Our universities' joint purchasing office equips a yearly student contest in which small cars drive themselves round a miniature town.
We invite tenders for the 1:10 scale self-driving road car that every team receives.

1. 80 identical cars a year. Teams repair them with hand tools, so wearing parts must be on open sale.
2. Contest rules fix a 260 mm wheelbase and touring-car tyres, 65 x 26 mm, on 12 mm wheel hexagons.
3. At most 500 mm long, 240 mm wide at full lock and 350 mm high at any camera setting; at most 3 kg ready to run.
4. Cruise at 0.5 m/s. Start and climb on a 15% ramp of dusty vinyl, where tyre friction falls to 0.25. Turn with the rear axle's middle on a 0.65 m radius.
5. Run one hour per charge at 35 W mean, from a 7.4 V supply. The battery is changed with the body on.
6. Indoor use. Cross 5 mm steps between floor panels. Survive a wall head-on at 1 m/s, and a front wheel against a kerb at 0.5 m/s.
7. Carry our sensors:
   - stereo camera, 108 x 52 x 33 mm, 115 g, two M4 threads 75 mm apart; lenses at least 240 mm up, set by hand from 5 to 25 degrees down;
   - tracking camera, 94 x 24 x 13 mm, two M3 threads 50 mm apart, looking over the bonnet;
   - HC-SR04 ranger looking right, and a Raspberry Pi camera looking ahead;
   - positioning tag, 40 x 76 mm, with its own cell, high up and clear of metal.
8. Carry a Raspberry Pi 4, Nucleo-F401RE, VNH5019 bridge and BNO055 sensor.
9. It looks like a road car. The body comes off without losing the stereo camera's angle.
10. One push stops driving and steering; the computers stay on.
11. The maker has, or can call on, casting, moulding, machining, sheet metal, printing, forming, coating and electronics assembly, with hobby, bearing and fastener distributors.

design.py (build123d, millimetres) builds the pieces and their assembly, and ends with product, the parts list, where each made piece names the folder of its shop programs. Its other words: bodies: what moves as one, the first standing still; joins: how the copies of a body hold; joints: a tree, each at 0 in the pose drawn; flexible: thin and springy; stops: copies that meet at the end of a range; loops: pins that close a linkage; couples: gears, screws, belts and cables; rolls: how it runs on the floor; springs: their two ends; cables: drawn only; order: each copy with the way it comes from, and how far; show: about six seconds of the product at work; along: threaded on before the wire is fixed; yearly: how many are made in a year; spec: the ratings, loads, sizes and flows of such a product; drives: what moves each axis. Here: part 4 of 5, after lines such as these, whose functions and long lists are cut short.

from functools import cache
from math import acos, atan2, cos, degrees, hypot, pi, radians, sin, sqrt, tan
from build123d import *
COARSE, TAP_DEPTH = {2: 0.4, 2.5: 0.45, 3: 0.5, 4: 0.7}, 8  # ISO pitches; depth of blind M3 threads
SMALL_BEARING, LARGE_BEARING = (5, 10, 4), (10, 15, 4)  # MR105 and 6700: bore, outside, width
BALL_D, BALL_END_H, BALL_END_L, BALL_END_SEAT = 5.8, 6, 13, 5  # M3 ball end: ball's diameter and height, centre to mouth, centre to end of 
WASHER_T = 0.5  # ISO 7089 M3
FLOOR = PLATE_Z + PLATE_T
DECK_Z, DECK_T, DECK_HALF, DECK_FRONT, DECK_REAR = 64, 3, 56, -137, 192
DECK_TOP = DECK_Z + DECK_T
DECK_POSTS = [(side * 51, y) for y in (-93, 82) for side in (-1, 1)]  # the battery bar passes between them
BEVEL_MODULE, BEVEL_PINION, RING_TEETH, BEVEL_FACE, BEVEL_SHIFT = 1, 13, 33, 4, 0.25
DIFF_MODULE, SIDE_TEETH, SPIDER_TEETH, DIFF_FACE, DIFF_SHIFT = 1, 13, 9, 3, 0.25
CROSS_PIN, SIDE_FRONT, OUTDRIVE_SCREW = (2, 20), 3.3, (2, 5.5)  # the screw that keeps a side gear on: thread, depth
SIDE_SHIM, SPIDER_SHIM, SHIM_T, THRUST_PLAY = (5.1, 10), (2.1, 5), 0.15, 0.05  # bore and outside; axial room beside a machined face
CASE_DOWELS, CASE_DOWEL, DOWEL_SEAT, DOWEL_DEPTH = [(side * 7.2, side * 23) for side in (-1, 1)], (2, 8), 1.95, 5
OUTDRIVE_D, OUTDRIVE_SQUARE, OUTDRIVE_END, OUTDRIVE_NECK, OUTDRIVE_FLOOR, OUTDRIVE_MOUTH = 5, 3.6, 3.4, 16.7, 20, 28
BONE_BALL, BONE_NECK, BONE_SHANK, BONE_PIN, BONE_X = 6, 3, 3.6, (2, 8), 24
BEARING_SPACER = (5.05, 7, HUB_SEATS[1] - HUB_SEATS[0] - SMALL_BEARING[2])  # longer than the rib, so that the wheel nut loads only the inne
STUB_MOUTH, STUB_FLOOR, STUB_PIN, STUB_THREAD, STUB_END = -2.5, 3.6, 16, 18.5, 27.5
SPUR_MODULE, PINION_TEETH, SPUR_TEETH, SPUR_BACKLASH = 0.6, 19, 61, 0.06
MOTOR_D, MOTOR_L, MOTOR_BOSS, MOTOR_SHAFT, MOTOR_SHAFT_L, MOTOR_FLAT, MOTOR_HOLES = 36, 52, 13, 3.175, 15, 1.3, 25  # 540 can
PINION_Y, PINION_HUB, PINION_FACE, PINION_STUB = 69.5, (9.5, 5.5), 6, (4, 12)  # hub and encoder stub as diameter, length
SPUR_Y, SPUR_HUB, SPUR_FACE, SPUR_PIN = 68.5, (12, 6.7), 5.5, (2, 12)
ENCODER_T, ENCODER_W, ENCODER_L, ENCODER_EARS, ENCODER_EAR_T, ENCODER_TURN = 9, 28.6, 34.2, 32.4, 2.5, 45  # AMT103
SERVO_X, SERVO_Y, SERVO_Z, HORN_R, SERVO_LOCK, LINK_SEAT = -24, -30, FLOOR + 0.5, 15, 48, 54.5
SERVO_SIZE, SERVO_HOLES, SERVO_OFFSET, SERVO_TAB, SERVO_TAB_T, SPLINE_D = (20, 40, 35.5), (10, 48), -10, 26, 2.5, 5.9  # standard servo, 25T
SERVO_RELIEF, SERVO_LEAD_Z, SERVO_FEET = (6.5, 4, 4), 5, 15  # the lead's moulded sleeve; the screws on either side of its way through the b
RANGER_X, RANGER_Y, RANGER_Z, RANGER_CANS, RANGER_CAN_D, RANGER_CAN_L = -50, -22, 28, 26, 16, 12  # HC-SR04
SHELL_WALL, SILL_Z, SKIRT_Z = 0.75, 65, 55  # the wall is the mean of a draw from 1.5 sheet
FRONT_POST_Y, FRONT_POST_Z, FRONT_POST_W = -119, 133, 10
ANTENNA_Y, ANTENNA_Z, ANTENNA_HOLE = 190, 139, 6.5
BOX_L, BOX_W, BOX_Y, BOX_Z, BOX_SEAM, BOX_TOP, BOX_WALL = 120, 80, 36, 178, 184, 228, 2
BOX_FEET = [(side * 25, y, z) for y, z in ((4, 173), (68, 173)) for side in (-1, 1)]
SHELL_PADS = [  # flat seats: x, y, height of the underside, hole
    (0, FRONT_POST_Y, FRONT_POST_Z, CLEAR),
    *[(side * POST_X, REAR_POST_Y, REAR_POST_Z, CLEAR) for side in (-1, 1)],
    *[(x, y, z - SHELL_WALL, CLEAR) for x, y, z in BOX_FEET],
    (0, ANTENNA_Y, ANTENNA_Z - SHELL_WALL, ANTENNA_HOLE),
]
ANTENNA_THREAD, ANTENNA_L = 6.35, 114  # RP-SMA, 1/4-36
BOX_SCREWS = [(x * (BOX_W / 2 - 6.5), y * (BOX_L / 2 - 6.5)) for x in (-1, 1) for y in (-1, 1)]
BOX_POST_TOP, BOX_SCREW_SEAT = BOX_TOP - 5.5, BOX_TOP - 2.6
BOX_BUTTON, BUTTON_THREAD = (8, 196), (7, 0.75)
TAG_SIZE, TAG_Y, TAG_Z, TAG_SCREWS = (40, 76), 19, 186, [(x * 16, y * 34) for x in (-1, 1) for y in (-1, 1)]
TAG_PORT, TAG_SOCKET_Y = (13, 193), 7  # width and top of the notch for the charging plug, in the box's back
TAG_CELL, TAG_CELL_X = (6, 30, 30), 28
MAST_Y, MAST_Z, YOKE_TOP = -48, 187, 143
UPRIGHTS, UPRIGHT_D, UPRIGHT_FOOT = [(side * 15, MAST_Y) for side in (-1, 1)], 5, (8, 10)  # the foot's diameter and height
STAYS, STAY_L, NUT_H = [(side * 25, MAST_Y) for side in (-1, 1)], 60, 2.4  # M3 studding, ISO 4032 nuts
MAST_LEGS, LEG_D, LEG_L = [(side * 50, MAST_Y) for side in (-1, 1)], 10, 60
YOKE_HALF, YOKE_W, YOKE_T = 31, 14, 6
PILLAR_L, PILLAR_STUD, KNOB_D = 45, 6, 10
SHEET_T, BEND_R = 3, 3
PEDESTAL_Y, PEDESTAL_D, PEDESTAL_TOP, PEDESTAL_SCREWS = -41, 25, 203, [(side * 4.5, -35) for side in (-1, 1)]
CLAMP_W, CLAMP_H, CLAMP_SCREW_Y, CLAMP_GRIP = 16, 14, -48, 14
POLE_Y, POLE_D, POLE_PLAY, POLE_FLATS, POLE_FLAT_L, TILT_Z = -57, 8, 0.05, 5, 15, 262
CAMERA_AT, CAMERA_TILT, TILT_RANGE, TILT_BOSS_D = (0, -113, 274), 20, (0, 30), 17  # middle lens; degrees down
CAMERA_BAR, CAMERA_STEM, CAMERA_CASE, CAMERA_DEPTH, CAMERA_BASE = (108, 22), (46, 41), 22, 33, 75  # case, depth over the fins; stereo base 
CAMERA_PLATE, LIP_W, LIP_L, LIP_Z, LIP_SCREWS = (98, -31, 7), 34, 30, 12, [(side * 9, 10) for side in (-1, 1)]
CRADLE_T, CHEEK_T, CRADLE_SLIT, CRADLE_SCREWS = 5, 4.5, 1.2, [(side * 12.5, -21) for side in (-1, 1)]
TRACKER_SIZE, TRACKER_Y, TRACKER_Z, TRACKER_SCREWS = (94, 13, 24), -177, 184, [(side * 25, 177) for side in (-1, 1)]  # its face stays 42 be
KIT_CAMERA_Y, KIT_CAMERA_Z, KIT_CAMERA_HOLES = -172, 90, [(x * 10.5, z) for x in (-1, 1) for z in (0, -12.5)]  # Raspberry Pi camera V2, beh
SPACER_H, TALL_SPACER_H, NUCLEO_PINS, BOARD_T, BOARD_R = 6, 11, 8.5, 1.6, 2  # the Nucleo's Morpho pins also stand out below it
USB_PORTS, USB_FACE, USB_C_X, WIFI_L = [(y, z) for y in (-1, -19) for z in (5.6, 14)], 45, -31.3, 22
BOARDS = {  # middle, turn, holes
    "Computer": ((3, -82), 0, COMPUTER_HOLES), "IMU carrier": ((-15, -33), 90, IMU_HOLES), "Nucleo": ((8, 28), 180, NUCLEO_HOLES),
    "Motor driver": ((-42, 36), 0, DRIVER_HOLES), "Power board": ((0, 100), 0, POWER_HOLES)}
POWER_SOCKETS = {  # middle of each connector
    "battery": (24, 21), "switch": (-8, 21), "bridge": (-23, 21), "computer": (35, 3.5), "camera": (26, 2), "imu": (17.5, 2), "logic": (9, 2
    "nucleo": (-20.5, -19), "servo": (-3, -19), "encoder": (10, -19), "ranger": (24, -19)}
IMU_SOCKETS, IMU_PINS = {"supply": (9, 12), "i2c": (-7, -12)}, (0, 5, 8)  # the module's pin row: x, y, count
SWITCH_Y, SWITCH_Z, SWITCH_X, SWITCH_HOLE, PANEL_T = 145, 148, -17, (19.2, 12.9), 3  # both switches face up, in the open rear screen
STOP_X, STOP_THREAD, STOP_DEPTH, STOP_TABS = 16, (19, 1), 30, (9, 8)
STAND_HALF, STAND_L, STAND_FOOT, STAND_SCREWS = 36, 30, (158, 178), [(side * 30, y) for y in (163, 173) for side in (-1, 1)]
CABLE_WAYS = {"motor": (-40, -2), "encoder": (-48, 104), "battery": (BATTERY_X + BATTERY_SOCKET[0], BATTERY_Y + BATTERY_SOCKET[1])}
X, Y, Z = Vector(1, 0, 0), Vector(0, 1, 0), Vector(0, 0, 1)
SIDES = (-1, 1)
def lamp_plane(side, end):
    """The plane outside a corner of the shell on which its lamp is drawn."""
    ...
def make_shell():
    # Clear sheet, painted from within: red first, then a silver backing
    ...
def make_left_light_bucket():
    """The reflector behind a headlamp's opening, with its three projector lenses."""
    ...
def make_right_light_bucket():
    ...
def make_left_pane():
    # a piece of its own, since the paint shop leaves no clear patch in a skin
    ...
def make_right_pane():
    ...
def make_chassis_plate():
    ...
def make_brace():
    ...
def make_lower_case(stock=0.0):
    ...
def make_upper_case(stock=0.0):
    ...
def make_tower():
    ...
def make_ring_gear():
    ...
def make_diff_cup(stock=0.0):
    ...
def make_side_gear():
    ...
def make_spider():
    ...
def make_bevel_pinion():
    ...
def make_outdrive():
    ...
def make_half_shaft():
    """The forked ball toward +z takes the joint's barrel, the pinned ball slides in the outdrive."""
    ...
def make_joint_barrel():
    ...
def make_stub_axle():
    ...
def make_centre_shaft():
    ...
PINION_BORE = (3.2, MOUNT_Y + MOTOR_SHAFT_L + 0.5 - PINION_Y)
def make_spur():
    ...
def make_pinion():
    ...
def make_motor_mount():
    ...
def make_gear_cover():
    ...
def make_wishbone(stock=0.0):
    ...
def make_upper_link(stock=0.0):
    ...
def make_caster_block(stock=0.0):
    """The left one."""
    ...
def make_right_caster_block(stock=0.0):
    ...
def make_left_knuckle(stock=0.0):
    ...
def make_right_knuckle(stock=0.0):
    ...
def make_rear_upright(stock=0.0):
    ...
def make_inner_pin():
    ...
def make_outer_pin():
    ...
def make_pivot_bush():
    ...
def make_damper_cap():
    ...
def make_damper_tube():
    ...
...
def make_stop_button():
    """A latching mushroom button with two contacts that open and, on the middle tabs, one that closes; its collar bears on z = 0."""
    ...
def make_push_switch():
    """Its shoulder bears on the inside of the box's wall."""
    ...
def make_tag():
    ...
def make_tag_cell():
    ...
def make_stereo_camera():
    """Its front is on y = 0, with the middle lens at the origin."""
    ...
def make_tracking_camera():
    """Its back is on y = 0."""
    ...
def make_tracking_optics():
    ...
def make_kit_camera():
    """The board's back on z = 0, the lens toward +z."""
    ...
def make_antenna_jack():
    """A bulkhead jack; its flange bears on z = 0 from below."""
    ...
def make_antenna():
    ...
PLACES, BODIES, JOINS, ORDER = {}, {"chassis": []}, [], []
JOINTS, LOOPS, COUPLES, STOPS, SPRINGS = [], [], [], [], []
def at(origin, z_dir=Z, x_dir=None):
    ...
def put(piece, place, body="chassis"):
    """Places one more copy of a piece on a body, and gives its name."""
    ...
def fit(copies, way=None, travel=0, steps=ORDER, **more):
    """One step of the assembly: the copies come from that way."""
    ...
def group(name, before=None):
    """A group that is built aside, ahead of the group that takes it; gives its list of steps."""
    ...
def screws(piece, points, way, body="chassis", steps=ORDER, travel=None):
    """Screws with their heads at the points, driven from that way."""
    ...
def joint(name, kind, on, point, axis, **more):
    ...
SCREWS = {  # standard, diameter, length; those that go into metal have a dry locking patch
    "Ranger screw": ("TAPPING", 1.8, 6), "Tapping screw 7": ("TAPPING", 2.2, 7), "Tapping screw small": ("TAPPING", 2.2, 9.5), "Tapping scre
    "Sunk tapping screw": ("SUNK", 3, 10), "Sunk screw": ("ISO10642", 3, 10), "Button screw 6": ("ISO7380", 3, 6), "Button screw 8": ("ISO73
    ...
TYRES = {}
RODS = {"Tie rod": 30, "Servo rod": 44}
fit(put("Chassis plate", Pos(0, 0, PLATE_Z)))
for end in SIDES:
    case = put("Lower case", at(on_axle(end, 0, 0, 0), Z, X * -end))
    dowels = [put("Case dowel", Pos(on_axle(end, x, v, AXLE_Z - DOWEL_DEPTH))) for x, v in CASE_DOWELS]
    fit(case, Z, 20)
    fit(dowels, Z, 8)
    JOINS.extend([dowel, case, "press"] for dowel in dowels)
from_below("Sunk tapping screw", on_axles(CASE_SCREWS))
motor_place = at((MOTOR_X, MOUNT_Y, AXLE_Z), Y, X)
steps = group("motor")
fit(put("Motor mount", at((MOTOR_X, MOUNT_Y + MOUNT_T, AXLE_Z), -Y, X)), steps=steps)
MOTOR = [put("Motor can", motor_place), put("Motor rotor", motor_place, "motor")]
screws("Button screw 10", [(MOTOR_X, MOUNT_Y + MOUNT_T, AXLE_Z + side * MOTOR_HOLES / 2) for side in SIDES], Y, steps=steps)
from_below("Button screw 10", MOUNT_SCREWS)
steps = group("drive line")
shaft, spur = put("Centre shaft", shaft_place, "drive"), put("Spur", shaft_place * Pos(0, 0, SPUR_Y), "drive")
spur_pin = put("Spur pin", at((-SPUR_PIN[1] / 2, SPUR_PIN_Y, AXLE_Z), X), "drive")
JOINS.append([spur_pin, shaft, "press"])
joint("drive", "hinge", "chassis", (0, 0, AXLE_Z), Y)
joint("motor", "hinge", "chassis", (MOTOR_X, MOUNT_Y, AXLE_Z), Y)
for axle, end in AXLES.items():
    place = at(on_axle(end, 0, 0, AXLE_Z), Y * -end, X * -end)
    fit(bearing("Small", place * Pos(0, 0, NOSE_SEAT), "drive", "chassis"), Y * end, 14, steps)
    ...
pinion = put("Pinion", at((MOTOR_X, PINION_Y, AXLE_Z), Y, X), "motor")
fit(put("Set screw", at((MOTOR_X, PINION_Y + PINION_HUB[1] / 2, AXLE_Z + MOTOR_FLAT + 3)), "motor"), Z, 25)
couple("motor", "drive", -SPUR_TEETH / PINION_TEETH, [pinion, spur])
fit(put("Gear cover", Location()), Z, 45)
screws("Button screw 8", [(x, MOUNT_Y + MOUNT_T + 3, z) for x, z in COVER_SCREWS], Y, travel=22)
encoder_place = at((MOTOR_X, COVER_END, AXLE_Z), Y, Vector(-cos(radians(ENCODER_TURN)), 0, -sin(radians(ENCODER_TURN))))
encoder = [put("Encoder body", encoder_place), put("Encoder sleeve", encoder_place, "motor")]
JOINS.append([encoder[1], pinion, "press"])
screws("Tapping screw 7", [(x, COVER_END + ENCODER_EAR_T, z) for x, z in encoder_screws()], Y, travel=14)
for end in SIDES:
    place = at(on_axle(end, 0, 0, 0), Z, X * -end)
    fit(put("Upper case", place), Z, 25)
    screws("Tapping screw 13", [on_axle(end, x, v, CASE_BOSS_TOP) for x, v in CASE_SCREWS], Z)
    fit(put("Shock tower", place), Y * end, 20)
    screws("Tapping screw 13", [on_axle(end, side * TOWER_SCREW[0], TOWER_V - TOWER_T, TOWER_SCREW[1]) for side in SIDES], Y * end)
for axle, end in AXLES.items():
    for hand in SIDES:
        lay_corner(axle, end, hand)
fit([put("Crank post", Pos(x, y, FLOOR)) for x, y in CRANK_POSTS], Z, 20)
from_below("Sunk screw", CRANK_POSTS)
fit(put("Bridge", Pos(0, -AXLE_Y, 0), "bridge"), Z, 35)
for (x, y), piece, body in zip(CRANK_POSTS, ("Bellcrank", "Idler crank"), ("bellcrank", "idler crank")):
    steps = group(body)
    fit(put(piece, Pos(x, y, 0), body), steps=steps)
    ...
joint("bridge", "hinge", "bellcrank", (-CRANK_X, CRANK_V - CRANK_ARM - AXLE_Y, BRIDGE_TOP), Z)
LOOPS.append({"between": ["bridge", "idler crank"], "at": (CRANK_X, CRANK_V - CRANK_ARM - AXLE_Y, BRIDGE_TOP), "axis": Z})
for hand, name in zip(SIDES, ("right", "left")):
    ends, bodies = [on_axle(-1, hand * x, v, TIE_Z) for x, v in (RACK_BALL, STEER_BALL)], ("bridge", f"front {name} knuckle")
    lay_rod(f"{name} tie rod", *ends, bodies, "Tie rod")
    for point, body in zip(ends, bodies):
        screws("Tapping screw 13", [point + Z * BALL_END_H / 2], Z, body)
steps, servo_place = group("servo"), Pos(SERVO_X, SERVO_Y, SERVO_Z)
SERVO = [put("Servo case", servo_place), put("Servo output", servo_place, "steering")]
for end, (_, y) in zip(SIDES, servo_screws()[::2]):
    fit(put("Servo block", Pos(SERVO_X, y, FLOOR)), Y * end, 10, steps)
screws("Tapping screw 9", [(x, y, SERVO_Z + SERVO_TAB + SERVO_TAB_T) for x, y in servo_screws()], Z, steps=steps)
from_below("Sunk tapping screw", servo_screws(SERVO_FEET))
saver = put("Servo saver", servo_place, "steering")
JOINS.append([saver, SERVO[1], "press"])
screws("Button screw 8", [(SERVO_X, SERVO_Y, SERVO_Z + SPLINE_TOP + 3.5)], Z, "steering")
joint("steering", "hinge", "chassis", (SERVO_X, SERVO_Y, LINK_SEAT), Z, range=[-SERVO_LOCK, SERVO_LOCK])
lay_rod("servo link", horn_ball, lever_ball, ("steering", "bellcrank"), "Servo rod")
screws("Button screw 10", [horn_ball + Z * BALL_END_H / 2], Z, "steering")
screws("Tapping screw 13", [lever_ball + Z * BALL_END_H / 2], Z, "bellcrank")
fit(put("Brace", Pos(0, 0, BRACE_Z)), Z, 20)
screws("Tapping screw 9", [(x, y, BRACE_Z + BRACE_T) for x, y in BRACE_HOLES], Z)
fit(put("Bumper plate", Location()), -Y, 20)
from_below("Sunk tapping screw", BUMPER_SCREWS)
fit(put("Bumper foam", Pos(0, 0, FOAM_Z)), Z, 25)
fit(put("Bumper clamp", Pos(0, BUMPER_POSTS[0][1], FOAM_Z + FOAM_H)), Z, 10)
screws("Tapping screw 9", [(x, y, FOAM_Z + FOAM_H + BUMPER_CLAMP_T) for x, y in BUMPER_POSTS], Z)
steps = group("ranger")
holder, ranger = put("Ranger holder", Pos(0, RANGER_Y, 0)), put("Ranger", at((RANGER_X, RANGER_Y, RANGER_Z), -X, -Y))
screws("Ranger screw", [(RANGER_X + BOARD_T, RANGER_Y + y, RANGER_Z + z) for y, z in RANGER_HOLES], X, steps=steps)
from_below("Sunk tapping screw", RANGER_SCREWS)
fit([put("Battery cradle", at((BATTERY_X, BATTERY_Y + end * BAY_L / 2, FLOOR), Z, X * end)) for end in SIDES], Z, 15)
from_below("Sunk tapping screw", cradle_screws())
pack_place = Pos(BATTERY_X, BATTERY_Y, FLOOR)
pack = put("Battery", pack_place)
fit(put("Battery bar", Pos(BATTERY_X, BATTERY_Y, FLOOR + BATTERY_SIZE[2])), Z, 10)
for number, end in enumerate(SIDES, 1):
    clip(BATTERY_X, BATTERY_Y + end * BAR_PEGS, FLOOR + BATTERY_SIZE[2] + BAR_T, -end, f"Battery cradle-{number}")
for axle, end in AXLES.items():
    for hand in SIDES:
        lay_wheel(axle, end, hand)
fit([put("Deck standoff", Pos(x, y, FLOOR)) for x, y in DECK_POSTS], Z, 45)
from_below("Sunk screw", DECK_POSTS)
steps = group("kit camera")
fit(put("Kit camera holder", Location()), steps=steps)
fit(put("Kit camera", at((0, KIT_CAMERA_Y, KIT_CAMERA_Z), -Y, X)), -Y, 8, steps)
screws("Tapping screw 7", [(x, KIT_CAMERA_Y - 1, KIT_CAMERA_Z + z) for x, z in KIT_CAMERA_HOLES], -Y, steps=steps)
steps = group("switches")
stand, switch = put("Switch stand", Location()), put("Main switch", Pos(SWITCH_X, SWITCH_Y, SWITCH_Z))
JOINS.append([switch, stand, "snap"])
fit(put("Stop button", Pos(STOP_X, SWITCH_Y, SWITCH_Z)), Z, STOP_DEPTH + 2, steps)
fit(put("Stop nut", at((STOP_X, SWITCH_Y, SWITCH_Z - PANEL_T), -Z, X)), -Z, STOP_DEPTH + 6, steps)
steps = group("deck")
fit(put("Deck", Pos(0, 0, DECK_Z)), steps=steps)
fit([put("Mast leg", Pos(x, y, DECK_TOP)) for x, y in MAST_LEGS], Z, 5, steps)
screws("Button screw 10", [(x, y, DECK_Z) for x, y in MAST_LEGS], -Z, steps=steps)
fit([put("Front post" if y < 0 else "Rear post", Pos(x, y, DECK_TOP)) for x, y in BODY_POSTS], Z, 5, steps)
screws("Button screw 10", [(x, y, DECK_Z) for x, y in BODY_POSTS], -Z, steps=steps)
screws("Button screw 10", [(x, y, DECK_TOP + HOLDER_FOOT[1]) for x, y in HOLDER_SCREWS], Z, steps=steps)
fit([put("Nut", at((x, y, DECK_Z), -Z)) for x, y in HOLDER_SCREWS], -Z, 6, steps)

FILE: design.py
for name, heads in BOARD_HEADS.items():
    fit([put("Tall spacer" if name == "Nucleo" else "Board spacer", Pos(head.X, head.Y, DECK_TOP)) for head in heads], Z, 8, steps)
fit([put("Board nut", at((x, y, DECK_Z), -Z)) for x, y in BOARD_SCREWS], -Z, 5, steps)

fit([put("Grommet" if name == "motor" else "Oval grommet", Pos(x, y, DECK_Z)) for name, (x, y) in CABLE_WAYS.items()], Z, 8, steps)
fit("@deck", Z, 25)
screws("Button screw 10", [(x, y, DECK_TOP) for x, y in DECK_POSTS], Z)
screws("Tapping screw 9", [(x, y, DECK_TOP) for x, y in CASE_POSTS], Z)
fit("@switches", Z, 5)
screws("Tapping screw 9", [(x, y, DECK_Z) for x, y in STAND_SCREWS], -Z)
boards = {name: put(name, board_place(name)) for name in BOARDS}
fit(list(boards.values()), Z, 15)
screws("Board screw", [head for heads in BOARD_HEADS.values() for head in heads], Z, travel=20)
imu = put("IMU module", board_place("IMU carrier") * Pos(*IMU_PINS[:2], BOARD_T))
fit(imu, Z, 10)
JOINS.append([imu, boards["IMU carrier"], "solder"])


def plug_in(piece, kind, socket, host, body="chassis"):
    """Pushes a plug into its socket, and gives the end of its cable."""
    copy = put(piece, socket, body)
    fit(copy, socket.z_axis.direction, PLUGS[kind][0][2] + 2)
    JOINS.append([copy, host, "press"])
    return body, (socket * Pos(0, 0, WIFI_L if piece == "Wi-Fi stick" else PLUGS[kind][1][2])).position, socket.z_axis.direction


battery_plug = plug_in("Battery plug", "XT60", pack_place * PACK_SOCKET, pack)
usb = [plug_in(piece, "A", board_place("Computer") * socket, boards["Computer"]) for piece, socket in zip(("Blue USB plug", "White USB plug", "Black USB plug", "Wi-Fi stick"), USB_SOCKETS)]
computer_supply = plug_in("USB-C plug", "C", board_place("Computer") * USB_C_SOCKET, boards["Computer"])
nucleo_usb = plug_in("Mini-USB plug", "mini", board_place("Nucleo") * MINI_SOCKET, boards["Nucleo"])

# Mast yoke with its uprights and stays
steps = group("mast yoke")
fit(put("Mast yoke", Pos(0, MAST_Y, 0)), steps=steps)
fit([put("Upright", Pos(x, y, YOKE_TOP)) for x, y in UPRIGHTS], Z, 5, steps)
screws("Button screw 12", [(x, y, YOKE_TOP - YOKE_T) for x, y in UPRIGHTS], -Z, steps=steps)
fit([put("Mast stay", Pos(x, y, (YOKE_TOP - YOKE_T + MAST_Z + SHEET_T + STAY_L) / 2)) for x, y in STAYS], Z, 12, steps)
for seat, way, travel in ((YOKE_TOP - YOKE_T, -Z, 6), (YOKE_TOP, Z, STAY_L), (MAST_Z - NUT_H, Z, 12)):
    fit([put("Nut", at((x, y, seat), way)) for x, y in STAYS], way, travel, steps)
fit("@mast yoke", Z, 10)
screws("Button screw 12", [(x, y, LEG_TOP + YOKE_T) for x, y in MAST_LEGS], Z)

# Roof box and shell
steps = group("box cover")
button_place = at((-BOX_W / 2, BOX_Y + BOX_BUTTON[0], BOX_BUTTON[1]), -X, Y)
fit(put("Box cover", Pos(0, BOX_Y, 0)), steps=steps)
fit(put("Tag button", button_place), steps=steps, path=[X * 10, Z * -25])
fit(put("Button nut", button_place), -X, 8, steps)
steps = group("roof box")
fit(put("Box base", Pos(0, BOX_Y, 0)), steps=steps)
fit([put("Tag", Pos(0, BOX_Y + TAG_Y, TAG_Z)), put("Tag cell", Pos(TAG_CELL_X, BOX_Y, BOX_Z + BOX_WALL))], Z, 45, steps)
screws("Tapping screw 7", [(x, BOX_Y + TAG_Y + y, TAG_Z + BOARD_T) for x, y in TAG_SCREWS], Z, steps=steps)
fit("@box cover", Z, 45, steps)
screws("Tapping screw 9", [(x, BOX_Y + y, BOX_SCREW_SEAT) for x, y in BOX_SCREWS], Z, steps=steps)
steps = group("shell")
shell = put("Shell", Location())
fit(shell, steps=steps)
for piece, way in (("Left pane", -X), ("Right pane", X), ("Cable tape", -X), ("Left mirror", X), ("Right mirror", -X),
                   ("Left light bucket", -lamp_plane(1, -1).z_dir), ("Right light bucket", -lamp_plane(-1, -1).z_dir)):
    copy = put(piece, Location())
    fit(copy, way, 20, steps)
    JOINS.append([copy, shell, "glue"])
fit(put("Antenna jack", Pos(0, ANTENNA_Y, ANTENNA_Z - SHELL_WALL)), -Z, 80, steps)
fit(put("Antenna nut", Pos(0, ANTENNA_Y, ANTENNA_Z)), Z, 12, steps)
fit(put("Antenna", Pos(0, ANTENNA_Y, ANTENNA_Z + 2)), Z, 10, steps)
fit("@roof box", Z, 10, steps)
screws("Tapping screw 9", [(x, y, z - SHELL_WALL) for x, y, z in BOX_FEET], -Z, steps=steps, travel=115)
fit("@shell", Z, 125)
fit([put("Washer", Pos(x, y, z + SHELL_WALL)) for x, y, z, _ in SHELL_PADS[:3]], Z, 8)
screws("Button screw 8", [(x, y, z + SHELL_WALL + WASHER_T) for x, y, z, _ in SHELL_PADS[1:3]], Z)
fit(put("Pillar", Pos(0, FRONT_POST_Y, PILLAR_FOOT)), Z, PILLAR_STUD + 2)  # its stud holds the bonnet down
fit(put("Pillar knob", Pos(0, FRONT_POST_Y, MAST_Z - KNOB_H / 2)), Z, 5)

# Mast head and cameras
steps = group("mast head")
fit(put("Forward bracket", Location()), steps=steps)
fit(put("Pedestal", Pos(0, PEDESTAL_Y, 0)), Z, 5, steps)
clamp = put("Pole clamp", Location())
fit(clamp, Z, 5, steps)
screws("Tapping screw 25", [(x, y, MAST_Z) for x, y in PEDESTAL_SCREWS], -Z, steps=steps)
pole = put("Pole", Pos(0, POLE_Y, POLE_FOOT))
fit(pole, Z, 16, steps)
JOINS.append([clamp, pole, "clamp"])


def bolt(middle, half, body, steps):
    """A cross bolt from the right, with two washers and a lock nut on the left."""
    for way in (-X, X):
        fit(put("Washer", at(Vector(middle) + way * half, way), body), way, 5, steps)
    screws("Cap screw 20", [Vector(middle) - X * (half + WASHER_T)], -X, body, steps)
    fit(put("Lock nut", at(Vector(middle) + X * (half + WASHER_T), X), body), X, 8, steps)


bolt((0, CLAMP_SCREW_Y, PEDESTAL_TOP + CLAMP_H / 2), CLAMP_GRIP / 2, "chassis", steps)
fit("@mast head", Z, 45)
screws("Button screw 8", [(x, y, MAST_Z + SHEET_T) for x, y in UPRIGHTS], Z)
screws("Button screw 16", [(0, FRONT_POST_Y, MAST_Z + SHEET_T)], Z)
fit([put("Nut", Pos(x, y, MAST_Z + SHEET_T)) for x, y in STAYS], Z, 6)
tracker_place = Pos(0, TRACKER_Y, TRACKER_Z)
tracker = [put("Tracking camera", tracker_place), put("Tracking optics", tracker_place)]
fit(tracker, -Y, 10)
screws("Button screw 6", [(x, TRACKER_Y + SHEET_T, z) for x, z in TRACKER_SCREWS], Y)
tracker_usb = plug_in("Micro-USB plug", "micro", tracker_place * TRACKER_SOCKET, tracker[0])


def on_camera(x, y, z):
    return (CAMERA_PLACE * Pos(x, y, z)).position


steps, back, up = group("top camera"), CAMERA_PLACE.y_axis.direction, CAMERA_PLACE.z_axis.direction
cradle, camera = put("Camera cradle", CAMERA_PLACE, "camera tilt"), put("Stereo camera", CAMERA_PLACE, "camera tilt")
fit(put("Camera plate", CAMERA_PLACE, "camera tilt"), steps=steps)
fit(cradle, back, 5, steps)
screws("Button screw 8", [on_camera(x, PLATE_BACK + CRADLE_T, z) for x, z in CRADLE_SCREWS], back, "camera tilt", steps)
fit(camera, -back, 25, steps)
screws("Camera screw", [on_camera(side * CAMERA_BASE / 2, PLATE_BACK, 0) for side in SIDES], back, "camera tilt", steps)
fit([put("Jam nut", CAMERA_PLACE * Pos(x, y, LIP_Z + SHEET_T), "camera tilt") for x, y in LIP_SCREWS], up, 5, steps)
screws("Cap screw 8", [on_camera(x, y, CAMERA_BAR[1] / 2 + SCREWS["Cap screw 8"][2]) for x, y in LIP_SCREWS], up, "camera tilt", steps)
fit("@top camera", Z, 35)
bolt((0, POLE_Y, TILT_Z), POLE_FLATS / 2 + CHEEK_T, "camera tilt", ORDER)
joint("camera tilt", "hinge", "chassis", (0, POLE_Y, TILT_Z), X, range=[tilt - CAMERA_TILT for tilt in TILT_RANGE], holds_by=[cradle, pole])
STOPS.extend({"joint": "camera tilt", "at": tilt - CAMERA_TILT, "between": [cradle, pole]} for tilt in TILT_RANGE)
camera_usb = plug_in("Camera USB plug", "C", CAMERA_PLACE * CAMERA_SOCKETS["C"], camera, "camera tilt")
camera_supply = plug_in("Barrel plug", "barrel", CAMERA_PLACE * CAMERA_SOCKETS["barrel"], camera, "camera tilt")

# ---------------------------------------------------------------- Cables

CABLES = []
SOCKET_H, TERMINAL_PITCH, TERMINAL_DEPTH, TERMINAL_Z, HEADER_TOP = 7, 5.08, 5.3, BOARD_T + 4, BOARD_T + 8.5


def cable(d, colour, start, *points_and_end):
    """A cable between two ends, each given as body, point and the way in which the cable leaves it."""
    *points, (body, end, way) = points_and_end
    CABLES.append({"d": d, "finish": f"{colour} plastic", "through": [start, *[("chassis", point) for point in points], (body, end, -way)]})


def end_at(point, way):
    return "chassis", Vector(point), way


def power_socket(name, along=0):
    return end_at(on_board("Power board", *POWER_SOCKETS[name], BOARD_T + SOCKET_H) + X * along, Z)


def imu_socket(name):
    return end_at(on_board("IMU carrier", *IMU_SOCKETS[name], BOARD_T + SOCKET_H), Z)


def header(board, x, y):
    return end_at(on_board(board, x, y, HEADER_TOP), Z)


def power_terminal(name, side):
    x, y = POWER_SOCKETS[name]
    return end_at(on_board("Power board", x + side * TERMINAL_PITCH / 2, y + TERMINAL_DEPTH, TERMINAL_Z), Y)


def driver_terminal(end, side, up=0):
    return end_at(on_board("Motor driver", side * TERMINAL_PITCH / 2, end * 19, TERMINAL_Z + up), Y * end)


def through(way, x=0, y=0):
    """Points under and over a grommet in the deck."""
    return [Vector(*CABLE_WAYS[way], z) + (x, y, 0) for z in (DECK_Z - 4, DECK_TOP + 3)]


def stop_tab(pole, side):
    return end_at((STOP_X + side * STOP_TABS[0] / 2, SWITCH_Y + pole * STOP_TABS[1] / 2, SWITCH_Z - STOP_DEPTH), -Z)


def motor_tag(side):
    return end_at((motor_place * Pos(MOTOR_TAGS[side > 0]) * Pos(0, 0, -1)).position, -Y)


cable(2.6, "red", power_terminal("bridge", 1), (-16, 146, 79), (6, 153, 84), (19, 150, 102), stop_tab(1, 1))
cable(2.6, "red", stop_tab(1, -1), (6, 147, 103), (-4, 132, 95), (-26, 118, 95), (-38, 85, 91), driver_terminal(1, 1))
cable(2.6, "black", power_terminal("bridge", -1), (-34, 138, 81), (-50, 125, 90), (-50, 85, 87), driver_terminal(1, -1))
cable(2, "red", motor_tag(-1), (-40, -1, 36), (-46, 5, 39), (-54, 14, 33), (-60, 24, 41), (-58, 15, 53), (-48, 3, 53), *through("motor", -1, 1), (-43.5, 6, 77), driver_terminal(-1, -1))
cable(2, "black", motor_tag(1), (-15, -4, 40), (-29, -3, 50), *through("motor", 3, 1), (-38, 6, 77), driver_terminal(-1, 1))
for side, colour in zip(SIDES, ("red", "black")):  # from the contact that joins the motor's leads; each shares a terminal with one of them
    cable(1.4, colour, stop_tab(side, 0), (8, 142.5 + 1.3 * side, 107), (-6, 135 + 1.3 * side, 108), (-36, 123 + 1.3 * side, 107), (-60 - 1.5 * side, 90, 102), (-60 - 1.5 * side, 20, 90),
          (-50, 7 - 2 * side, 84), driver_terminal(-1, side, 2.2))
for side, colour in zip(SIDES, ("red", "black")):
    cable(2.6, colour, end_at(battery_plug[1] + Y * 3.6 * side, Z), *through("battery", 0, 3.6 * side), (49 + 2 * side, 72, 87 - 3 * side), (50 + 2 * side, 122, 87 - 3 * side),
          (38, 141 - 2 * side, 81), power_terminal("battery", side))
    cable(2.6, "red", end_at((SWITCH_X + 3.5 * side, SWITCH_Y, SWITCH_Z - 17), -Z), (3 * side - 14, SWITCH_Y - 1, 106), (3 * side - 10, 140, 85), power_terminal("switch", side))
    cable(1.4, "red", power_socket("stop", 1.25 * side), (4 + 2 * side, 110, 96), (12 + 3 * side, 132, 103), stop_tab(-1, side))
    cable(1, colour, end_at((button_place * Pos(2.1 * side, 0, -19)).position, X), (-15, BOX_Y + 8 + 2 * side, 204), (-13, BOX_Y + 8 + side, 217), (-2, BOX_Y + TAG_SOCKET_Y + side, 216),
          end_at((0, BOX_Y + TAG_SOCKET_Y + side, TAG_Z + BOARD_T + 6), Z))  # with slack to lift the cover
    cable(1, colour, end_at((TAG_CELL_X, BOX_Y + TAG_SOCKET_Y + 2.5 * side, BOX_Z + BOX_WALL + TAG_CELL[2]), Z), (20, BOX_Y + TAG_SOCKET_Y + 2.5 * side, 218), (12 + side, BOX_Y + TAG_SOCKET_Y + side, 208),
          end_at((11 + 2.5 * side, BOX_Y + TAG_SOCKET_Y, TAG_Z + BOARD_T + 6), Z))
for core, colour in zip((-1.2, 0, 1.2), ("#d8cfc0", "red", "black")):  # the servo's signal, plus and minus
    way = [(-24, -10, 19.5), (-27, -3, 26), (-36, -6, 46), *through("motor", 1, -3.5), (-40, 2, 93), (-18, 56, 103), (-5, 76, 95)]
    cable(1.2, colour, end_at((SERVO_X + core, SERVO_Y + SERVO_OFFSET + SERVO_SIZE[1] / 2 + SERVO_RELIEF[1], SERVO_Z + SERVO_LEAD_Z), Y), *[Vector(point) + X * core for point in way], power_socket("servo", 2 * core))
cable(2.2, "#d8cfc0", end_at((RANGER_X + 3, RANGER_Y, RANGER_Z + 10), Z), (-47, -14, 48), *through("motor", -3.5, -2.5), (-44, 8, 97), (0, 56, 107), (21, 77, 95), power_socket("ranger"))
cable(2.2, "grey", end_at((encoder_place * Pos(0, 16.5, ENCODER_T + 4)).position, Y), (-43, 107, 50), *through("encoder", 0, 2), (-40, 100, 99), (-4, 86, 103), (7, 82, 94), power_socket("encoder"))
cable(3.5, "grey", power_socket("nucleo"), (-21, 80, 95), (-22, 71, 103), (-23, 62, 98), header("Nucleo", 31.5, -33))
cable(2.5, "grey", header("Nucleo", -24, -18), (22, 44, 99), (-22, 33, 99), header("Motor driver", 12, -5))
cable(1.8, "red", power_socket("logic"), (0, 86, 105), (-24, 50, 105), header("Motor driver", 12, 9))
cable(1.8, "red", power_socket("imu"), (14, 84, 105), (-4, 20, 107), (-24, -18, 98), imu_socket("supply"))
cable(1.8, "grey", imu_socket("i2c"), (-8, -43, 91), (-24, -54, 92), header("Computer", -31, 24.5))
cable(3.2, "black", power_socket("computer"), (35, 88, 100), (34, 20, 114), (10, -60, 122), (-24, -112, 116), (-28, -136, 100), (-28, -139, 84), computer_supply)
cable(3, "black", usb[2], (80, -94, 80), (78, -74, 98), (48, -66, 104), (18, -54, 96), (9, -42, 85), nucleo_usb)
cable(0.3, "white", end_at((0, KIT_CAMERA_Y + 1.2, KIT_CAMERA_Z + 9.4), Z), (6, -160, 112), (16, -120, 108), end_at(on_board("Computer", 4, -16.5, BOARD_T + 5.5), Z))
cable(1.2, "black", end_at((0, ANTENNA_Y, ANTENNA_Z - SHELL_WALL - 9), -Z), (12, 182, 116), (44, 172, 112), (58, 110, 112), (68, 0, 116), (78, -76, 110), (82, -96, 95), usb[3])
cable(3, "black", camera_supply, (-10, -80, 200), (-9, -81, 184), (8, -76, 175), (28, -68, 161), (32, -66, 144), (26, -54, 126), (20, 20, 114), (21, 80, 103), power_socket("camera"))
cable(4, "#ece4d2", camera_usb, (5, -72, 205), (10.5, -63, 194), (9, -60, 183), (-6, -58, 181), (-26, -56, 178), (-40, -44, 165), (-43, -34, 146), (-34, -30, 128), (0, -32, 125), (44, -30, 122),
      (74, -44, 110), (84, -72, 92), usb[1])
cable(4, "#1b8fd0", tracker_usb, (-88, -164, 185), (-88, -110, 186), (-80, -56, 186), (-62, -38, 182), (-48, -36, 166), (-52, -34, 144), (-61, -38, 122), (-61, -58, 103), (-52, -70, 90), (-34, -76, 83),
      (-12, -78, 81), (10, -75, 81), (22, -62, 81), (28, -46, 79), (50, -36, 77), (76, -48, 76), (85, -72, 77), usb[0])


def placed(piece, shape):
    return [place * shape for place in PLACES[piece]]


def screw_copies(piece):
    return placed(piece, make_screw(*SCREWS[piece]))


if __name__ == "__main__":
    assembly = Compound(children=[
        *placed("Chassis plate", make_chassis_plate()),  # Chassis plate
        *placed("Brace", make_brace()),  # Brace
        *placed("Lower case", make_lower_case()),  # Lower case
        *placed("Upper case", make_upper_case()),  # Upper case
        *placed("Gear cover", make_gear_cover()),  # Gear cover
        *placed("Wishbone", make_wishbone()),  # Wishbone
        *placed("Upper link", make_upper_link()),  # Upper link
        *placed("Caster block", make_caster_block()),  # Caster block
        *placed("Right caster block", make_right_caster_block()),  # Right caster block
        *placed("Left knuckle", make_left_knuckle()),  # Left knuckle
        *placed("Right knuckle", make_right_knuckle()),  # Right knuckle
        *placed("Rear upright", make_rear_upright()),  # Rear upright
        *placed("Wheel hex", make_wheel_hex()),  # Wheel hex
        *placed("Wheel", make_wheel()),  # Wheel
        *placed("Bellcrank", make_bellcrank()),  # Bellcrank
        *placed("Idler crank", make_idler_crank()),  # Idler crank
        *placed("Bridge", make_bridge()),  # Bridge
        *placed("Servo block", make_servo_block()),  # Servo block
        *placed("Bumper plate", make_bumper_plate()),  # Bumper plate
        *placed("Bumper clamp", make_bumper_clamp()),  # Bumper clamp
        *placed("Battery cradle", make_battery_cradle()),  # Battery cradle
        *placed("Battery bar", make_battery_bar()),  # Battery bar
        *placed("Ranger holder", make_ranger_holder()),  # Ranger holder
        *placed("Shock tower", make_tower()),  # Shock tower
        *placed("Ring gear", make_ring_gear()),  # Ring gear
        *placed("Diff cup", make_diff_cup()),  # Diff cup
        *placed("Side gear", make_side_gear()),  # Side gear
        *placed("Spider", make_spider()),  # Spider
        *placed("Bevel pinion", make_bevel_pinion()),  # Bevel pinion
        *placed("Outdrive", make_outdrive()),  # Outdrive
        *placed("Half shaft", make_half_shaft()),  # Half shaft
        *placed("Joint barrel", make_joint_barrel()),  # Joint barrel
        *placed("Stub axle", make_stub_axle()),  # Stub axle
        *placed("Centre shaft", make_centre_shaft()),  # Centre shaft
        *placed("Spur", make_spur()),  # Spur
        *placed("Pinion", make_pinion()),  # Pinion
        *placed("Motor mount", make_motor_mount()),  # Motor mount
        *placed("Inner hinge pin", make_inner_pin()),  # Inner hinge pin
        *placed("Outer hinge pin", make_outer_pin()),  # Outer hinge pin
        *placed("Damper cap", make_damper_cap()),  # Damper cap
        *placed("Damper tube", make_damper_tube()),  # Damper tube
        *placed("Damper rod", make_damper_rod()),  # Damper rod
        *placed("Damper foot", make_damper_foot()),  # Damper foot
        *placed("Spring cup", make_spring_cup()),  # Spring cup
        *placed("Front spring", make_spring()),  # Front spring
        *placed("Rear spring", make_spring()),  # Rear spring
        *placed("Tyre", make_tyre()),  # Tyre
        *placed("Tyre insert", make_tyre_insert()),  # Tyre insert
        *placed("Bumper foam", make_bumper_foam()),  # Bumper foam
        *placed("Crank post", make_crank_post()),  # Crank post
        *placed("Motor can", make_motor_can()),  # Motor can
        *placed("Motor rotor", make_motor_rotor()),  # Motor rotor
        *placed("Encoder body", make_encoder_body()),  # Encoder body
        *placed("Encoder sleeve", make_encoder_sleeve()),  # Encoder sleeve
        *placed("Servo case", make_servo_case()),  # Servo case
        *placed("Servo output", make_servo_output()),  # Servo output
        *placed("Servo saver", make_servo_saver()),  # Servo saver
        *placed("Battery", make_battery()),  # Battery
        *placed("Ranger", make_ranger()),  # Ranger
        *placed("Small bearing inner", make_bearing_inner(*SMALL_BEARING)),  # Small bearing inner
        *placed("Small bearing outer", make_bearing_outer(*SMALL_BEARING)),  # Small bearing outer
        *placed("Large bearing inner", make_bearing_inner(*LARGE_BEARING)),  # Large bearing inner
        *placed("Large bearing outer", make_bearing_outer(*LARGE_BEARING)),  # Large bearing outer
        *placed("Ball end", make_ball_end()),  # Ball end
        *placed("Ball", make_ball()),  # Ball
        *placed("Tie rod", make_threaded_rod(RODS["Tie rod"])),  # Tie rod
        *placed("Servo rod", make_threaded_rod(RODS["Servo rod"])),  # Servo rod
        *placed("Outdrive seal", make_o_ring(OUTDRIVE_D, 1.5)),  # Outdrive seal
        *placed("Side shim", make_ring(*SIDE_SHIM, SHIM_T)),  # Side shim
        *placed("Spider shim", make_ring(*SPIDER_SHIM, SHIM_T)),  # Spider shim
        *placed("Bearing spacer", make_ring(*BEARING_SPACER)),  # Bearing spacer
        *placed("Case dowel", make_dowel(*CASE_DOWEL)),  # Case dowel
        *placed("Cross pin", make_dowel(*CROSS_PIN)),  # Cross pin
        *placed("Small washer", make_ring(2.2, 5, 0.3)),  # Small washer
        *placed("Spur pin", make_spring_pin(*SPUR_PIN)),  # Spur pin
        *placed("Drive pin", make_dowel(2, 10)),  # Drive pin
        *placed("Half shaft pin", make_dowel(*BONE_PIN)),  # Half shaft pin
        *placed("E-clip", make_e_clip()),  # E-clip
        *placed("Body clip", make_body_clip()),  # Body clip
        *placed("Jam nut", make_nut(3, 5.5, 1.5)),  # Jam nut
        *placed("Wheel nut", make_wheel_nut()),  # Wheel nut
        *placed("Washer", make_ring(3.2, 7, WASHER_T)),  # Washer
        *placed("Set screw", make_set_screw(3)),  # Set screw
        *placed("Pivot bush", make_pivot_bush()),  # Pivot bush
        *placed("Pillar", make_pillar()),  # Pillar
        *placed("Pillar knob", make_pillar_knob()),  # Pillar knob
        *placed("Mast leg", make_mast_leg()),  # Mast leg
        *placed("Mast yoke", make_mast_yoke()),  # Mast yoke
        *placed("Mast stay", make_threaded_rod(STAY_L)),  # Mast stay
        *placed("Nut", make_nut(3, 5.5, NUT_H)),  # Nut
        *placed("Shell", make_shell()),  # Shell
        *placed("Left pane", make_left_pane()),  # Left pane
        *placed("Right pane", make_right_pane()),  # Right pane
        *placed("Left light bucket", make_left_light_bucket()),  # Left light bucket
        *placed("Right light bucket", make_right_light_bucket()),  # Right light bucket
        *placed("Left mirror", make_left_mirror()),  # Left mirror
        *placed("Right mirror", make_right_mirror()),  # Right mirror
        *placed("Deck", make_deck()),  # Deck
        *placed("Power board", make_power_board()),  # Power board
        *placed("IMU carrier", make_imu_carrier()),  # IMU carrier
        *placed("Box base", make_box_base()),  # Box base
        *placed("Box cover", make_box_cover()),  # Box cover
        *placed("Pole clamp", make_pole_clamp()),  # Pole clamp
        *placed("Camera cradle", make_camera_cradle()),  # Camera cradle
        *placed("Kit camera holder", make_kit_camera_holder()),  # Kit camera holder

        *placed("Pedestal", make_pedestal()),  # Pedestal
        *placed("Front post", make_front_post()),  # Front post
        *placed("Rear post", make_rear_post()),  # Rear post
        *placed("Upright", make_upright()),  # Upright
        *placed("Pole", make_pole()),  # Pole
        *placed("Forward bracket", make_forward_bracket()),  # Forward bracket
        *placed("Camera plate", make_camera_plate()),  # Camera plate
        *placed("Computer", make_computer()),  # Computer
        *placed("Nucleo", make_nucleo()),  # Nucleo
        *placed("Motor driver", make_motor_driver()),  # Motor driver
        *placed("IMU module", make_imu_module()),  # IMU module
        *placed("Tag", make_tag()),  # Tag
        *placed("Tag cell", make_tag_cell()),  # Tag cell
        *placed("Stereo camera", make_stereo_camera()),  # Stereo camera
        *placed("Tracking camera", make_tracking_camera()),  # Tracking camera
        *placed("Tracking optics", make_tracking_optics()),  # Tracking optics
        *placed("Kit camera", make_kit_camera()),  # Kit camera
        *placed("Antenna", make_antenna()),  # Antenna
        *placed("Antenna jack", make_antenna_jack()),  # Antenna jack
        *placed("Antenna nut", make_nut(ANTENNA_THREAD, 8, 2)),  # Antenna nut
        *placed("Wi-Fi stick", make_wifi_stick()),  # Wi-Fi stick
        *placed("Blue USB plug", make_plug("A")),  # Blue USB plug
        *placed("White USB plug", make_plug("A")),  # White USB plug
        *placed("Black USB plug", make_plug("A")),  # Black USB plug
        *placed("USB-C plug", make_plug("C")),  # USB-C plug
        *placed("Mini-USB plug", make_plug("mini")),  # Mini-USB plug
        *placed("Micro-USB plug", make_plug("micro")),  # Micro-USB plug
        *placed("Camera USB plug", make_plug("C")),  # Camera USB plug
        *placed("Barrel plug", make_plug("barrel")),  # Barrel plug
        *placed("Main switch", make_rocker_switch()),  # Main switch
        *placed("Switch stand", make_switch_stand()),  # Switch stand
        *placed("Stop button", make_stop_button()),  # Stop button
        *placed("Stop nut", make_nut(STOP_THREAD[0], 22, 3)),  # Stop nut
        *placed("Tag button", make_push_switch()),  # Tag button
        *placed("Button nut", make_nut(BUTTON_THREAD[0], 10, 1.8)),  # Button nut
        *placed("Cable tape", make_cable_tape()),  # Cable tape
        *placed("Deck standoff", make_standoff(3, 5.5, DECK_Z - FLOOR)),  # Deck standoff
        *placed("Board spacer", make_spacer(SPACER_H)),  # Board spacer
        *placed("Tall spacer", make_spacer(TALL_SPACER_H)),  # Tall spacer
        *placed("Board nut", make_nut(2.5, 5, 2)),  # Board nut
        *placed("Battery plug", make_battery_plug()),  # Battery plug
        *placed("Grommet", make_grommet()),  # Grommet
        *placed("Oval grommet", make_oval_grommet()),  # Oval grommet
        *placed("Lock nut", make_nut(3, 5.5, 2.4, 1.6)),  # Lock nut
        *screw_copies("Sunk tapping screw"),  # Sunk tapping screw
        *screw_copies("Button screw 10"),  # Button screw 10
        *screw_copies("Button screw 12"),  # Button screw 12
        *screw_copies("Button screw 16"),  # Button screw 16
        *screw_copies("Gear screw"),  # Gear screw
        *screw_copies("Tapping screw small"),  # Tapping screw small
        *screw_copies("Button screw 8"),  # Button screw 8
        *screw_copies("Tapping screw 7"),  # Tapping screw 7
        *screw_copies("Tapping screw 13"),  # Tapping screw 13
        *screw_copies("Sunk screw"),  # Sunk screw
        *screw_copies("Button screw 6"),  # Button screw 6
        *screw_copies("Tapping screw 9"),  # Tapping screw 9
        *screw_copies("Ranger screw"),  # Ranger screw
        *screw_copies("Board screw"),  # Board screw
        *screw_copies("Tapping screw 25"),  # Tapping screw 25
        *screw_copies("Cap screw 20"),  # Cap screw 20
        *screw_copies("Camera screw"),  # Camera screw
        *screw_copies("Cap screw 8"),  # Cap screw 8
        *screw_copies("Pivot screw"),  # Pivot screw
    ])

ALUMINIUM, TOUGH_STEEL, FREE_STEEL, ACETAL = "aluminium 6061-T6", "alloy steel 42CrMo4", "free-cutting steel 11SMnPb30", "acetal (POM)"
SHEET_ALUMINIUM, CASE_STEEL, BRASS = "aluminium 5052-H32", "case-hardening steel 16MnCr5", "brass C360"
SMA_PITCH = 0.7


def tapped(d, start, end, pitch=None):
    return {"male": False, "d": d, "pitch": pitch or COARSE[d], "from": start, "to": end}


def male(d, start, end, pitch=None):
    return {"male": True, "d": d, "pitch": pitch or COARSE[d], "from": (0, 0, start), "to": (0, 0, end)}


def made(folder, material, finish, *threads):
    return {"folder": folder, "material": material, "finish": finish, **({"threads": threads} if threads else {})}


def nylon(folder, finish="black plastic"):
    return made(folder, "PA12", finish)


def steel_gear(kind, module, teeth):
    return {"bought": f"sintered steel {kind} for 1:10 touring-car differentials, module {module}, {teeth} teeth", "finish": "steel", "material": "sintered steel"}


def damper_part(material, finish):
    return {"bought": "1:10 touring-car oil damper, 50 mm between eyes, with bladder, filled with 400 cSt oil", "finish": finish, "material": material}


def shim(bore, outside, thickness):
    return {"bought": f"steel shim washer {bore:.0f} x {outside} x {thickness}", "finish": "steel", "material": "steel"}


def hardened_pin(d, length):
    return {"bought": f"hardened and ground dowel pin ISO 8734 A {d} x {length}", "finish": "steel", "material": "steel"}


def board_spacer(height):
    return {"bought": f"male-female standoff M2.5 x {height}", "finish": "brass", "material": "brass", "threads": [male(2.5, 0, -6), tapped(2.5, (0, 0, height), (0, 0, height - 4.5))]}


def bought_screw(standard, d, length):
    if standard == "SUNK":
        return {"bought": f"countersunk thread-forming screw {d} x {length}", "finish": "blackened steel", "material": "steel", "threads": [male(d, -1.9, -length, -1.3)]}
    return {"bought": f"{standard} {'' if standard == 'TAPPING' else 'M'}{d}x{length}"}


GEAR_RATIO = SPUR_TEETH / PINION_TEETH
MOTOR_RATED, MOTOR_STALL, MOTOR_RPM, SERVO_PEAK = 0.03, 0.14, 5500, 0.6
RIDE_HEIGHT = {body: 0 for body in BODIES if body.endswith("wishbone")}


def drive_on(wheel_turns, steering, seconds):
    return {"move": {"drive": round(360 * wheel_turns * RING_TEETH / BEVEL_PINION), "steering": steering, **RIDE_HEIGHT}, "seconds": seconds, "steady": True}


product = {
    "name": "Self-driving 1:10 competition car",
    "yearly": 80,
    "pieces": {
        "Chassis plate": made("chassis_plate", ALUMINIUM, "aluminium"),
        "Brace": made("brace", ALUMINIUM, "aluminium"),
        "Lower case": nylon("lower_case"),
        "Upper case": nylon("upper_case"),
        "Gear cover": nylon("gear_cover"),
        "Wishbone": nylon("wishbone"),
        "Upper link": nylon("upper_link"),
        "Caster block": nylon("caster_block"),
        "Right caster block": nylon("right_caster_block"),
        "Left knuckle": nylon("left_knuckle"),
        "Right knuckle": nylon("right_knuckle"),
        "Rear upright": nylon("rear_upright"),
        "Wheel hex": made("wheel_hex", ALUMINIUM, "aluminium"),
        "Wheel": nylon("wheel"),
        "Bellcrank": nylon("bellcrank"),
        "Idler crank": nylon("idler_crank"),
        "Bridge": nylon("bridge"),
        "Servo block": nylon("servo_block"),
        "Bumper plate": nylon("bumper_plate"),
        "Bumper clamp": nylon("bumper_clamp"),
        "Battery cradle": nylon("battery_cradle"),
        "Battery bar": nylon("battery_bar"),
        "Ranger holder": nylon("ranger_holder"),
        "Shock tower": nylon("shock_tower"),
        "Ring gear": steel_gear("ring gear", BEVEL_MODULE, RING_TEETH),
        "Diff cup": nylon("diff_cup", "#e6e0cf plastic"),
        "Side gear": steel_gear("side gear", DIFF_MODULE, SIDE_TEETH),
        "Spider": steel_gear("spider gear", DIFF_MODULE, SPIDER_TEETH),
        "Bevel pinion": steel_gear("bevel pinion", BEVEL_MODULE, BEVEL_PINION),
        "Outdrive": made("outdrive", CASE_STEEL, "blackened steel", tapped(OUTDRIVE_SCREW[0], (0, 0, OUTDRIVE_END), (0, 0, OUTDRIVE_END + OUTDRIVE_SCREW[1]))),
        "Half shaft": made("half_shaft", TOUGH_STEEL, "blackened steel"),
        "Joint barrel": made("joint_barrel", TOUGH_STEEL, "blackened steel"),
        "Stub axle": made("stub_axle", TOUGH_STEEL, "blackened steel", male(4, STUB_THREAD + 1.2, STUB_END)),
        "Centre shaft": made("centre_shaft", ALUMINIUM, "aluminium"),
        "Spur": made("spur", ACETAL, "white plastic"),
        "Pinion": made("pinion", FREE_STEEL, "blackened steel", tapped(3, (0, -PINION_HUB[0] / 2, PINION_HUB[1] / 2), (0, -PINION_BORE[0] / 2, PINION_HUB[1] / 2))),
        "Motor mount": made("motor_mount", ALUMINIUM, "#b3151f aluminium"),
        "Inner hinge pin": made("inner_hinge_pin", FREE_STEEL, "blackened steel"),
        "Outer hinge pin": made("outer_hinge_pin", FREE_STEEL, "blackened steel"),
        "Damper cap": damper_part("aluminium", "#c4142f aluminium"),
        "Damper tube": damper_part("aluminium", "#8c1220 aluminium"),
        "Damper rod": damper_part("steel", "chrome"),
        "Damper foot": damper_part("aluminium", "#8c1220 aluminium"),
        "Spring cup": nylon("spring_cup"),
        "Front spring": made("front_spring", "spring steel", "blackened steel"),
        "Rear spring": made("rear_spring", "spring steel", "blackened steel"),
        "Tyre": {"bought": "1:10 touring-car tyre 65 x 26", "finish": "#474947 rubber", "material": "rubber NR"},
        "Tyre insert": {"bought": "foam insert for 1:10 touring-car tyres", "finish": "grey foam", "material": "foam"},
        "Bumper foam": made("bumper_foam", "foam", "#363835 foam"),
        "Crank post": made("crank_post", ALUMINIUM, "aluminium"),
        "Motor can": {"bought": "540 brushed DC motor 7.2 V 80 turns, 12 A stall", "finish": "zinc steel", "material": "steel", "grams": 110,
                      "threads": [tapped(3, (0, side * MOTOR_HOLES / 2, 0), (0, side * MOTOR_HOLES / 2, -5)) for side in SIDES]},
        "Motor rotor": {"bought": "540 brushed DC motor 7.2 V 80 turns, 12 A stall", "finish": "steel", "material": "steel", "grams": 55},
        "Encoder body": {"bought": "AMT103 encoder 5 V", "finish": "dark grey plastic", "material": "ABS", "grams": 18},
        "Encoder sleeve": {"bought": "AMT103 encoder 5 V", "finish": "grey plastic", "material": "PA6", "grams": 2},
        "Servo case": {"bought": "standard servo 5 V 0.6 N m", "finish": "black plastic", "material": "ABS", "grams": 47},
        "Servo output": {"bought": "standard servo 5 V 0.6 N m", "finish": "brass", "material": "brass", "grams": 5,
                         "threads": [tapped(3, (0, 0, SPLINE_TOP), (0, 0, SPLINE_TOP - 6))]},
        "Servo saver": {"bought": "sprung servo saver horn 25T", "finish": "black plastic", "material": "PA6", "grams": 4,
                        "threads": [tapped(3, (-HORN_R, 0, HORN_TOP), (-HORN_R, 0, SERVO_SIZE[2] + 0.5))]},
        "Battery": {"bought": "hard-case lithium battery pack 2S 7.4 V 5200 mAh with XT60 and balance sockets", "finish": "black plastic", "grams": 280},
        "Ranger": {"bought": "HC-SR04 ultrasonic sensor 5 V", "finish": "aluminium", "grams": 9},
        "Small bearing inner": {"bought": "MR105ZZ ball bearing 5 x 10 x 4", "finish": "steel", "material": "steel"},
        "Small bearing outer": {"bought": "MR105ZZ ball bearing 5 x 10 x 4", "finish": "steel", "material": "steel"},
        "Large bearing inner": {"bought": "6700ZZ ball bearing 10 x 15 x 4", "finish": "steel", "material": "steel"},
        "Large bearing outer": {"bought": "6700ZZ ball bearing 10 x 15 x 4", "finish": "steel", "material": "steel"},
        "Ball end": {"bought": "M3 ball link rod end", "finish": "black plastic", "material": "PA6", "threads": [tapped(3, (BALL_END_L, 0, 0), (BALL_END_SEAT, 0, 0))]},
        "Ball": {"bought": "M3 ball link rod end", "finish": "brass", "material": "brass"},
        "Tie rod": {"bought": "ROD M3x30"},
        "Servo rod": {"bought": "ROD M3x44"},
        "Outdrive seal": {"bought": "ORING 5x1.5"},
        "Side shim": shim(*SIDE_SHIM, SHIM_T),
        "Spider shim": shim(*SPIDER_SHIM, SHIM_T),
        "Bearing spacer": shim(*BEARING_SPACER),
        "Case dowel": {"bought": "ISO2338 2x8"},
        "Cross pin": {"bought": "ISO2338 2x20"},
        "Small washer": {"bought": "ISO7089 M2"},
        "Spur pin": {"bought": "slotted spring pin ISO 8752 2 x 12", "finish": "blackened steel", "material": "spring steel"},
        "Drive pin": hardened_pin(2, 10),
        "Half shaft pin": hardened_pin(*BONE_PIN),
        "E-clip": {"bought": "DIN6799 2.3"},
        "Body clip": {"bought": "R-clip 1.2 mm for 6 mm posts", "finish": "zinc steel", "material": "spring steel", "flexible": True},
        "Jam nut": {"bought": "ISO4035 M3"},
        "Wheel nut": {"bought": "flanged nylon-insert lock nut M4", "finish": "zinc steel", "material": "steel", "threads": [tapped(4, (0, 0, 0), (0, 0, 5))]},
        "Washer": {"bought": "ISO7089 M3"},
        "Set screw": {"bought": "ISO4026 M3x3"},
        "Pivot bush": made("pivot_bush", BRASS, "brass"),
        "Pillar": {"bought": f"male-female standoff M3 x {PILLAR_L}", "finish": "brass", "material": "brass",
                   "threads": [male(3, 0, -PILLAR_STUD), tapped(3, (0, 0, PILLAR_L), (0, 0, PILLAR_L - TAP_DEPTH))]},
        "Pillar knob": made("pillar_knob", BRASS, "brass"),
        "Mast leg": made("mast_leg", ALUMINIUM, "#1c1c1e aluminium"),
        "Mast yoke": nylon("mast_yoke", "white plastic"),
        "Mast stay": {"bought": f"ROD M3x{STAY_L}"},
        "Nut": {"bought": "ISO4032 M3"},
        "Shell": {**made("shell", "PC", "#f23d14 paint"), "inside": "#b9bcc0 paint"},
        "Left pane": made("left_pane", "PC", "clear"),
        "Right pane": made("right_pane", "PC", "clear"),
        "Left light bucket": nylon("left_light_bucket", "#94969e paint"),
        "Right light bucket": nylon("right_light_bucket", "#94969e paint"),
        "Left mirror": nylon("left_mirror", "#f23d14 paint"),
        "Right mirror": nylon("right_mirror", "#f23d14 paint"),
        "Deck": made("deck", ALUMINIUM, "#ece8da paint"),
        "Switch stand": nylon("switch_stand"),
        "Power board": made("power_board", "FR4", "green plastic"),
        "IMU carrier": made("imu_carrier", "FR4", "green plastic"),
        "Box base": nylon("box_base"),
        "Box cover": nylon("box_cover"),
        "Pole clamp": nylon("pole_clamp"),
        "Camera cradle": nylon("camera_cradle"),
        "Kit camera holder": nylon("kit_camera_holder"),
        "Pedestal": nylon("pedestal", "#e3cfa6 plastic"),
        "Front post": made("front_post", ALUMINIUM, "#6f6a38 aluminium"),
        "Rear post": made("rear_post", ALUMINIUM, "#1c1c1e aluminium"),
        "Upright": made("upright", ALUMINIUM, "aluminium"),
        "Pole": made("pole", ALUMINIUM, "aluminium"),
        "Forward bracket": made("forward_bracket", SHEET_ALUMINIUM, "aluminium"),
        "Camera plate": made("camera_plate", SHEET_ALUMINIUM, "aluminium"),
        "Computer": {"bought": "Raspberry Pi 4 computer module 5 V 3 A", "finish": "#686c3c plastic", "grams": 46},
        "Nucleo": {"bought": "STM32 Nucleo-F401RE controller module 5 V", "finish": "white plastic", "grams": 34},
        "Motor driver": {"bought": "VNH5019 motor driver module 12 A, 30 A peak", "finish": "green plastic", "grams": 12},
        "IMU module": {"bought": "BNO055 inertial sensor module 5 V", "finish": "blue plastic", "grams": 3},
        "Tag": {"bought": "UWB positioning tag module 3.7 V with USB-C charger", "finish": "green plastic", "material": "FR4", "grams": 20},
        "Tag cell": {"bought": "lithium polymer cell 3.7 V 500 mAh with protection and thermistor", "finish": "aluminium", "grams": 11},
        "Stereo camera": {"bought": "stereo depth camera 5 V 1.5 A, USB-C", "finish": "#17171a plastic", "grams": 115,
                          "threads": [tapped(4, (side * CAMERA_BASE / 2, CAMERA_DEPTH, 0), (side * CAMERA_BASE / 2, CAMERA_DEPTH - 6, 0)) for side in SIDES]},
        "Tracking camera": {"bought": "fisheye tracking camera 5 V 0.3 A, USB 3", "finish": "#55595c paint", "grams": 50,
                            "threads": [tapped(3, (x, 0, z - TRACKER_Z), (x, -5.5, z - TRACKER_Z)) for x, z in TRACKER_SCREWS]},
        "Tracking optics": {"bought": "fisheye tracking camera 5 V 0.3 A, USB 3", "finish": "#0c0c10 plastic", "grams": 5},
        "Kit camera": {"bought": "Raspberry Pi camera module V2", "finish": "#1f2c24 plastic", "grams": 3},
        "Antenna": {"bought": "Wi-Fi rod antenna RP-SMA", "finish": "black plastic", "grams": 10, "threads": [tapped(ANTENNA_THREAD, (0, 0, 0), (0, 0, 7.5), SMA_PITCH)]},
        "Antenna jack": {"bought": "RP-SMA bulkhead jack", "finish": "brass", "material": "brass", "threads": [male(ANTENNA_THREAD, 0, 10, SMA_PITCH)]},
        "Antenna nut": {"bought": "panel nut 1/4-36", "finish": "brass", "material": "brass", "threads": [tapped(ANTENNA_THREAD, (0, 0, 0), (0, 0, 2), SMA_PITCH)]},
        "Wi-Fi stick": {"bought": "USB Wi-Fi adapter with antenna socket", "finish": "black plastic", "grams": 5},
        "Blue USB plug": {"bought": "USB-A plug of the blue cable", "finish": "#1b8fd0 plastic", "material": "PVC"},
        "White USB plug": {"bought": "USB-A plug of the white cable", "finish": "#ece4d2 plastic", "material": "PVC"},
        "Black USB plug": {"bought": "USB-A plug of the serial cable", "finish": "black plastic", "material": "PVC"},
        "USB-C plug": {"bought": "USB-C supply plug", "finish": "black plastic", "material": "PVC"},
        "Mini-USB plug": {"bought": "mini-USB plug", "finish": "black plastic", "material": "PVC"},
        "Micro-USB plug": {"bought": "USB 3 micro-B plug", "finish": "#1b8fd0 plastic", "material": "PVC"},
        "Camera USB plug": {"bought": "USB-C plug of the white cable", "finish": "#ece4d2 plastic", "material": "PVC"},
        "Barrel plug": {"bought": "DC plug 5.5 x 2.5", "finish": "black plastic", "material": "PVC"},
        "Main switch": {"bought": "snap-in rocker switch 20 A", "finish": "black plastic", "material": "PA6", "grams": 4},
        "Stop button": {"bought": "latching mushroom stop switch 19 mm, 2 NC + 1 NO, 20 A", "finish": "#c81e1e plastic", "grams": 24, "threads": [male(STOP_THREAD[0], 0, -12, STOP_THREAD[1])]},
        "Stop nut": {"bought": "panel nut M19 x 1", "finish": "zinc steel", "material": "steel", "threads": [tapped(STOP_THREAD[0], (0, 0, 0), (0, 0, 3), STOP_THREAD[1])]},
        "Tag button": {"bought": "push button switch 7 mm", "finish": "black plastic", "grams": 2, "threads": [male(BUTTON_THREAD[0], -BOX_WALL, 3, BUTTON_THREAD[1])]},
        "Button nut": {"bought": "panel nut M7 x 0.75", "finish": "blackened steel", "material": "steel",
                       "threads": [tapped(BUTTON_THREAD[0], (0, 0, 0), (0, 0, 1.8), BUTTON_THREAD[1])]},
        "Cable tape": {"bought": "cloth tape 13 mm", "finish": "#222222 fabric", "material": "fabric"},
        "Deck standoff": {"bought": f"hexagon standoff M3 x {DECK_Z - FLOOR}", "finish": "brass", "material": "brass",
                          "threads": [tapped(3, (0, 0, z), (0, 0, abs(z - TAP_DEPTH))) for z in (0, DECK_Z - FLOOR)]},
        "Board spacer": board_spacer(SPACER_H),
        "Tall spacer": board_spacer(TALL_SPACER_H),
        "Board nut": {"bought": "ISO4032 M2.5"},
        "Battery plug": {"bought": "XT60 plug 30 A", "finish": "#e8c21c plastic", "material": "PA6"},
        "Grommet": {"bought": "push-in grommet for an 18 mm hole in 3 mm sheet", "finish": "black rubber", "material": "rubber"},
        "Oval grommet": {"bought": "oval push-in grommet for a 10 x 20 slot in 3 mm sheet", "finish": "black rubber", "material": "rubber"},
        "Lock nut": {"bought": "ISO10511 M3"},
        **{name: bought_screw(*size) for name, size in SCREWS.items()},
    },
    "bodies": BODIES,
    "joins": JOINS,
    "joints": JOINTS,
    "loops": LOOPS,
    "couples": COUPLES,
    "stops": STOPS,
    "springs": SPRINGS,
    "rolls": {"along": -Y, "wheels": list(TYRES.items()), "driven_by": "rear left wheel"},
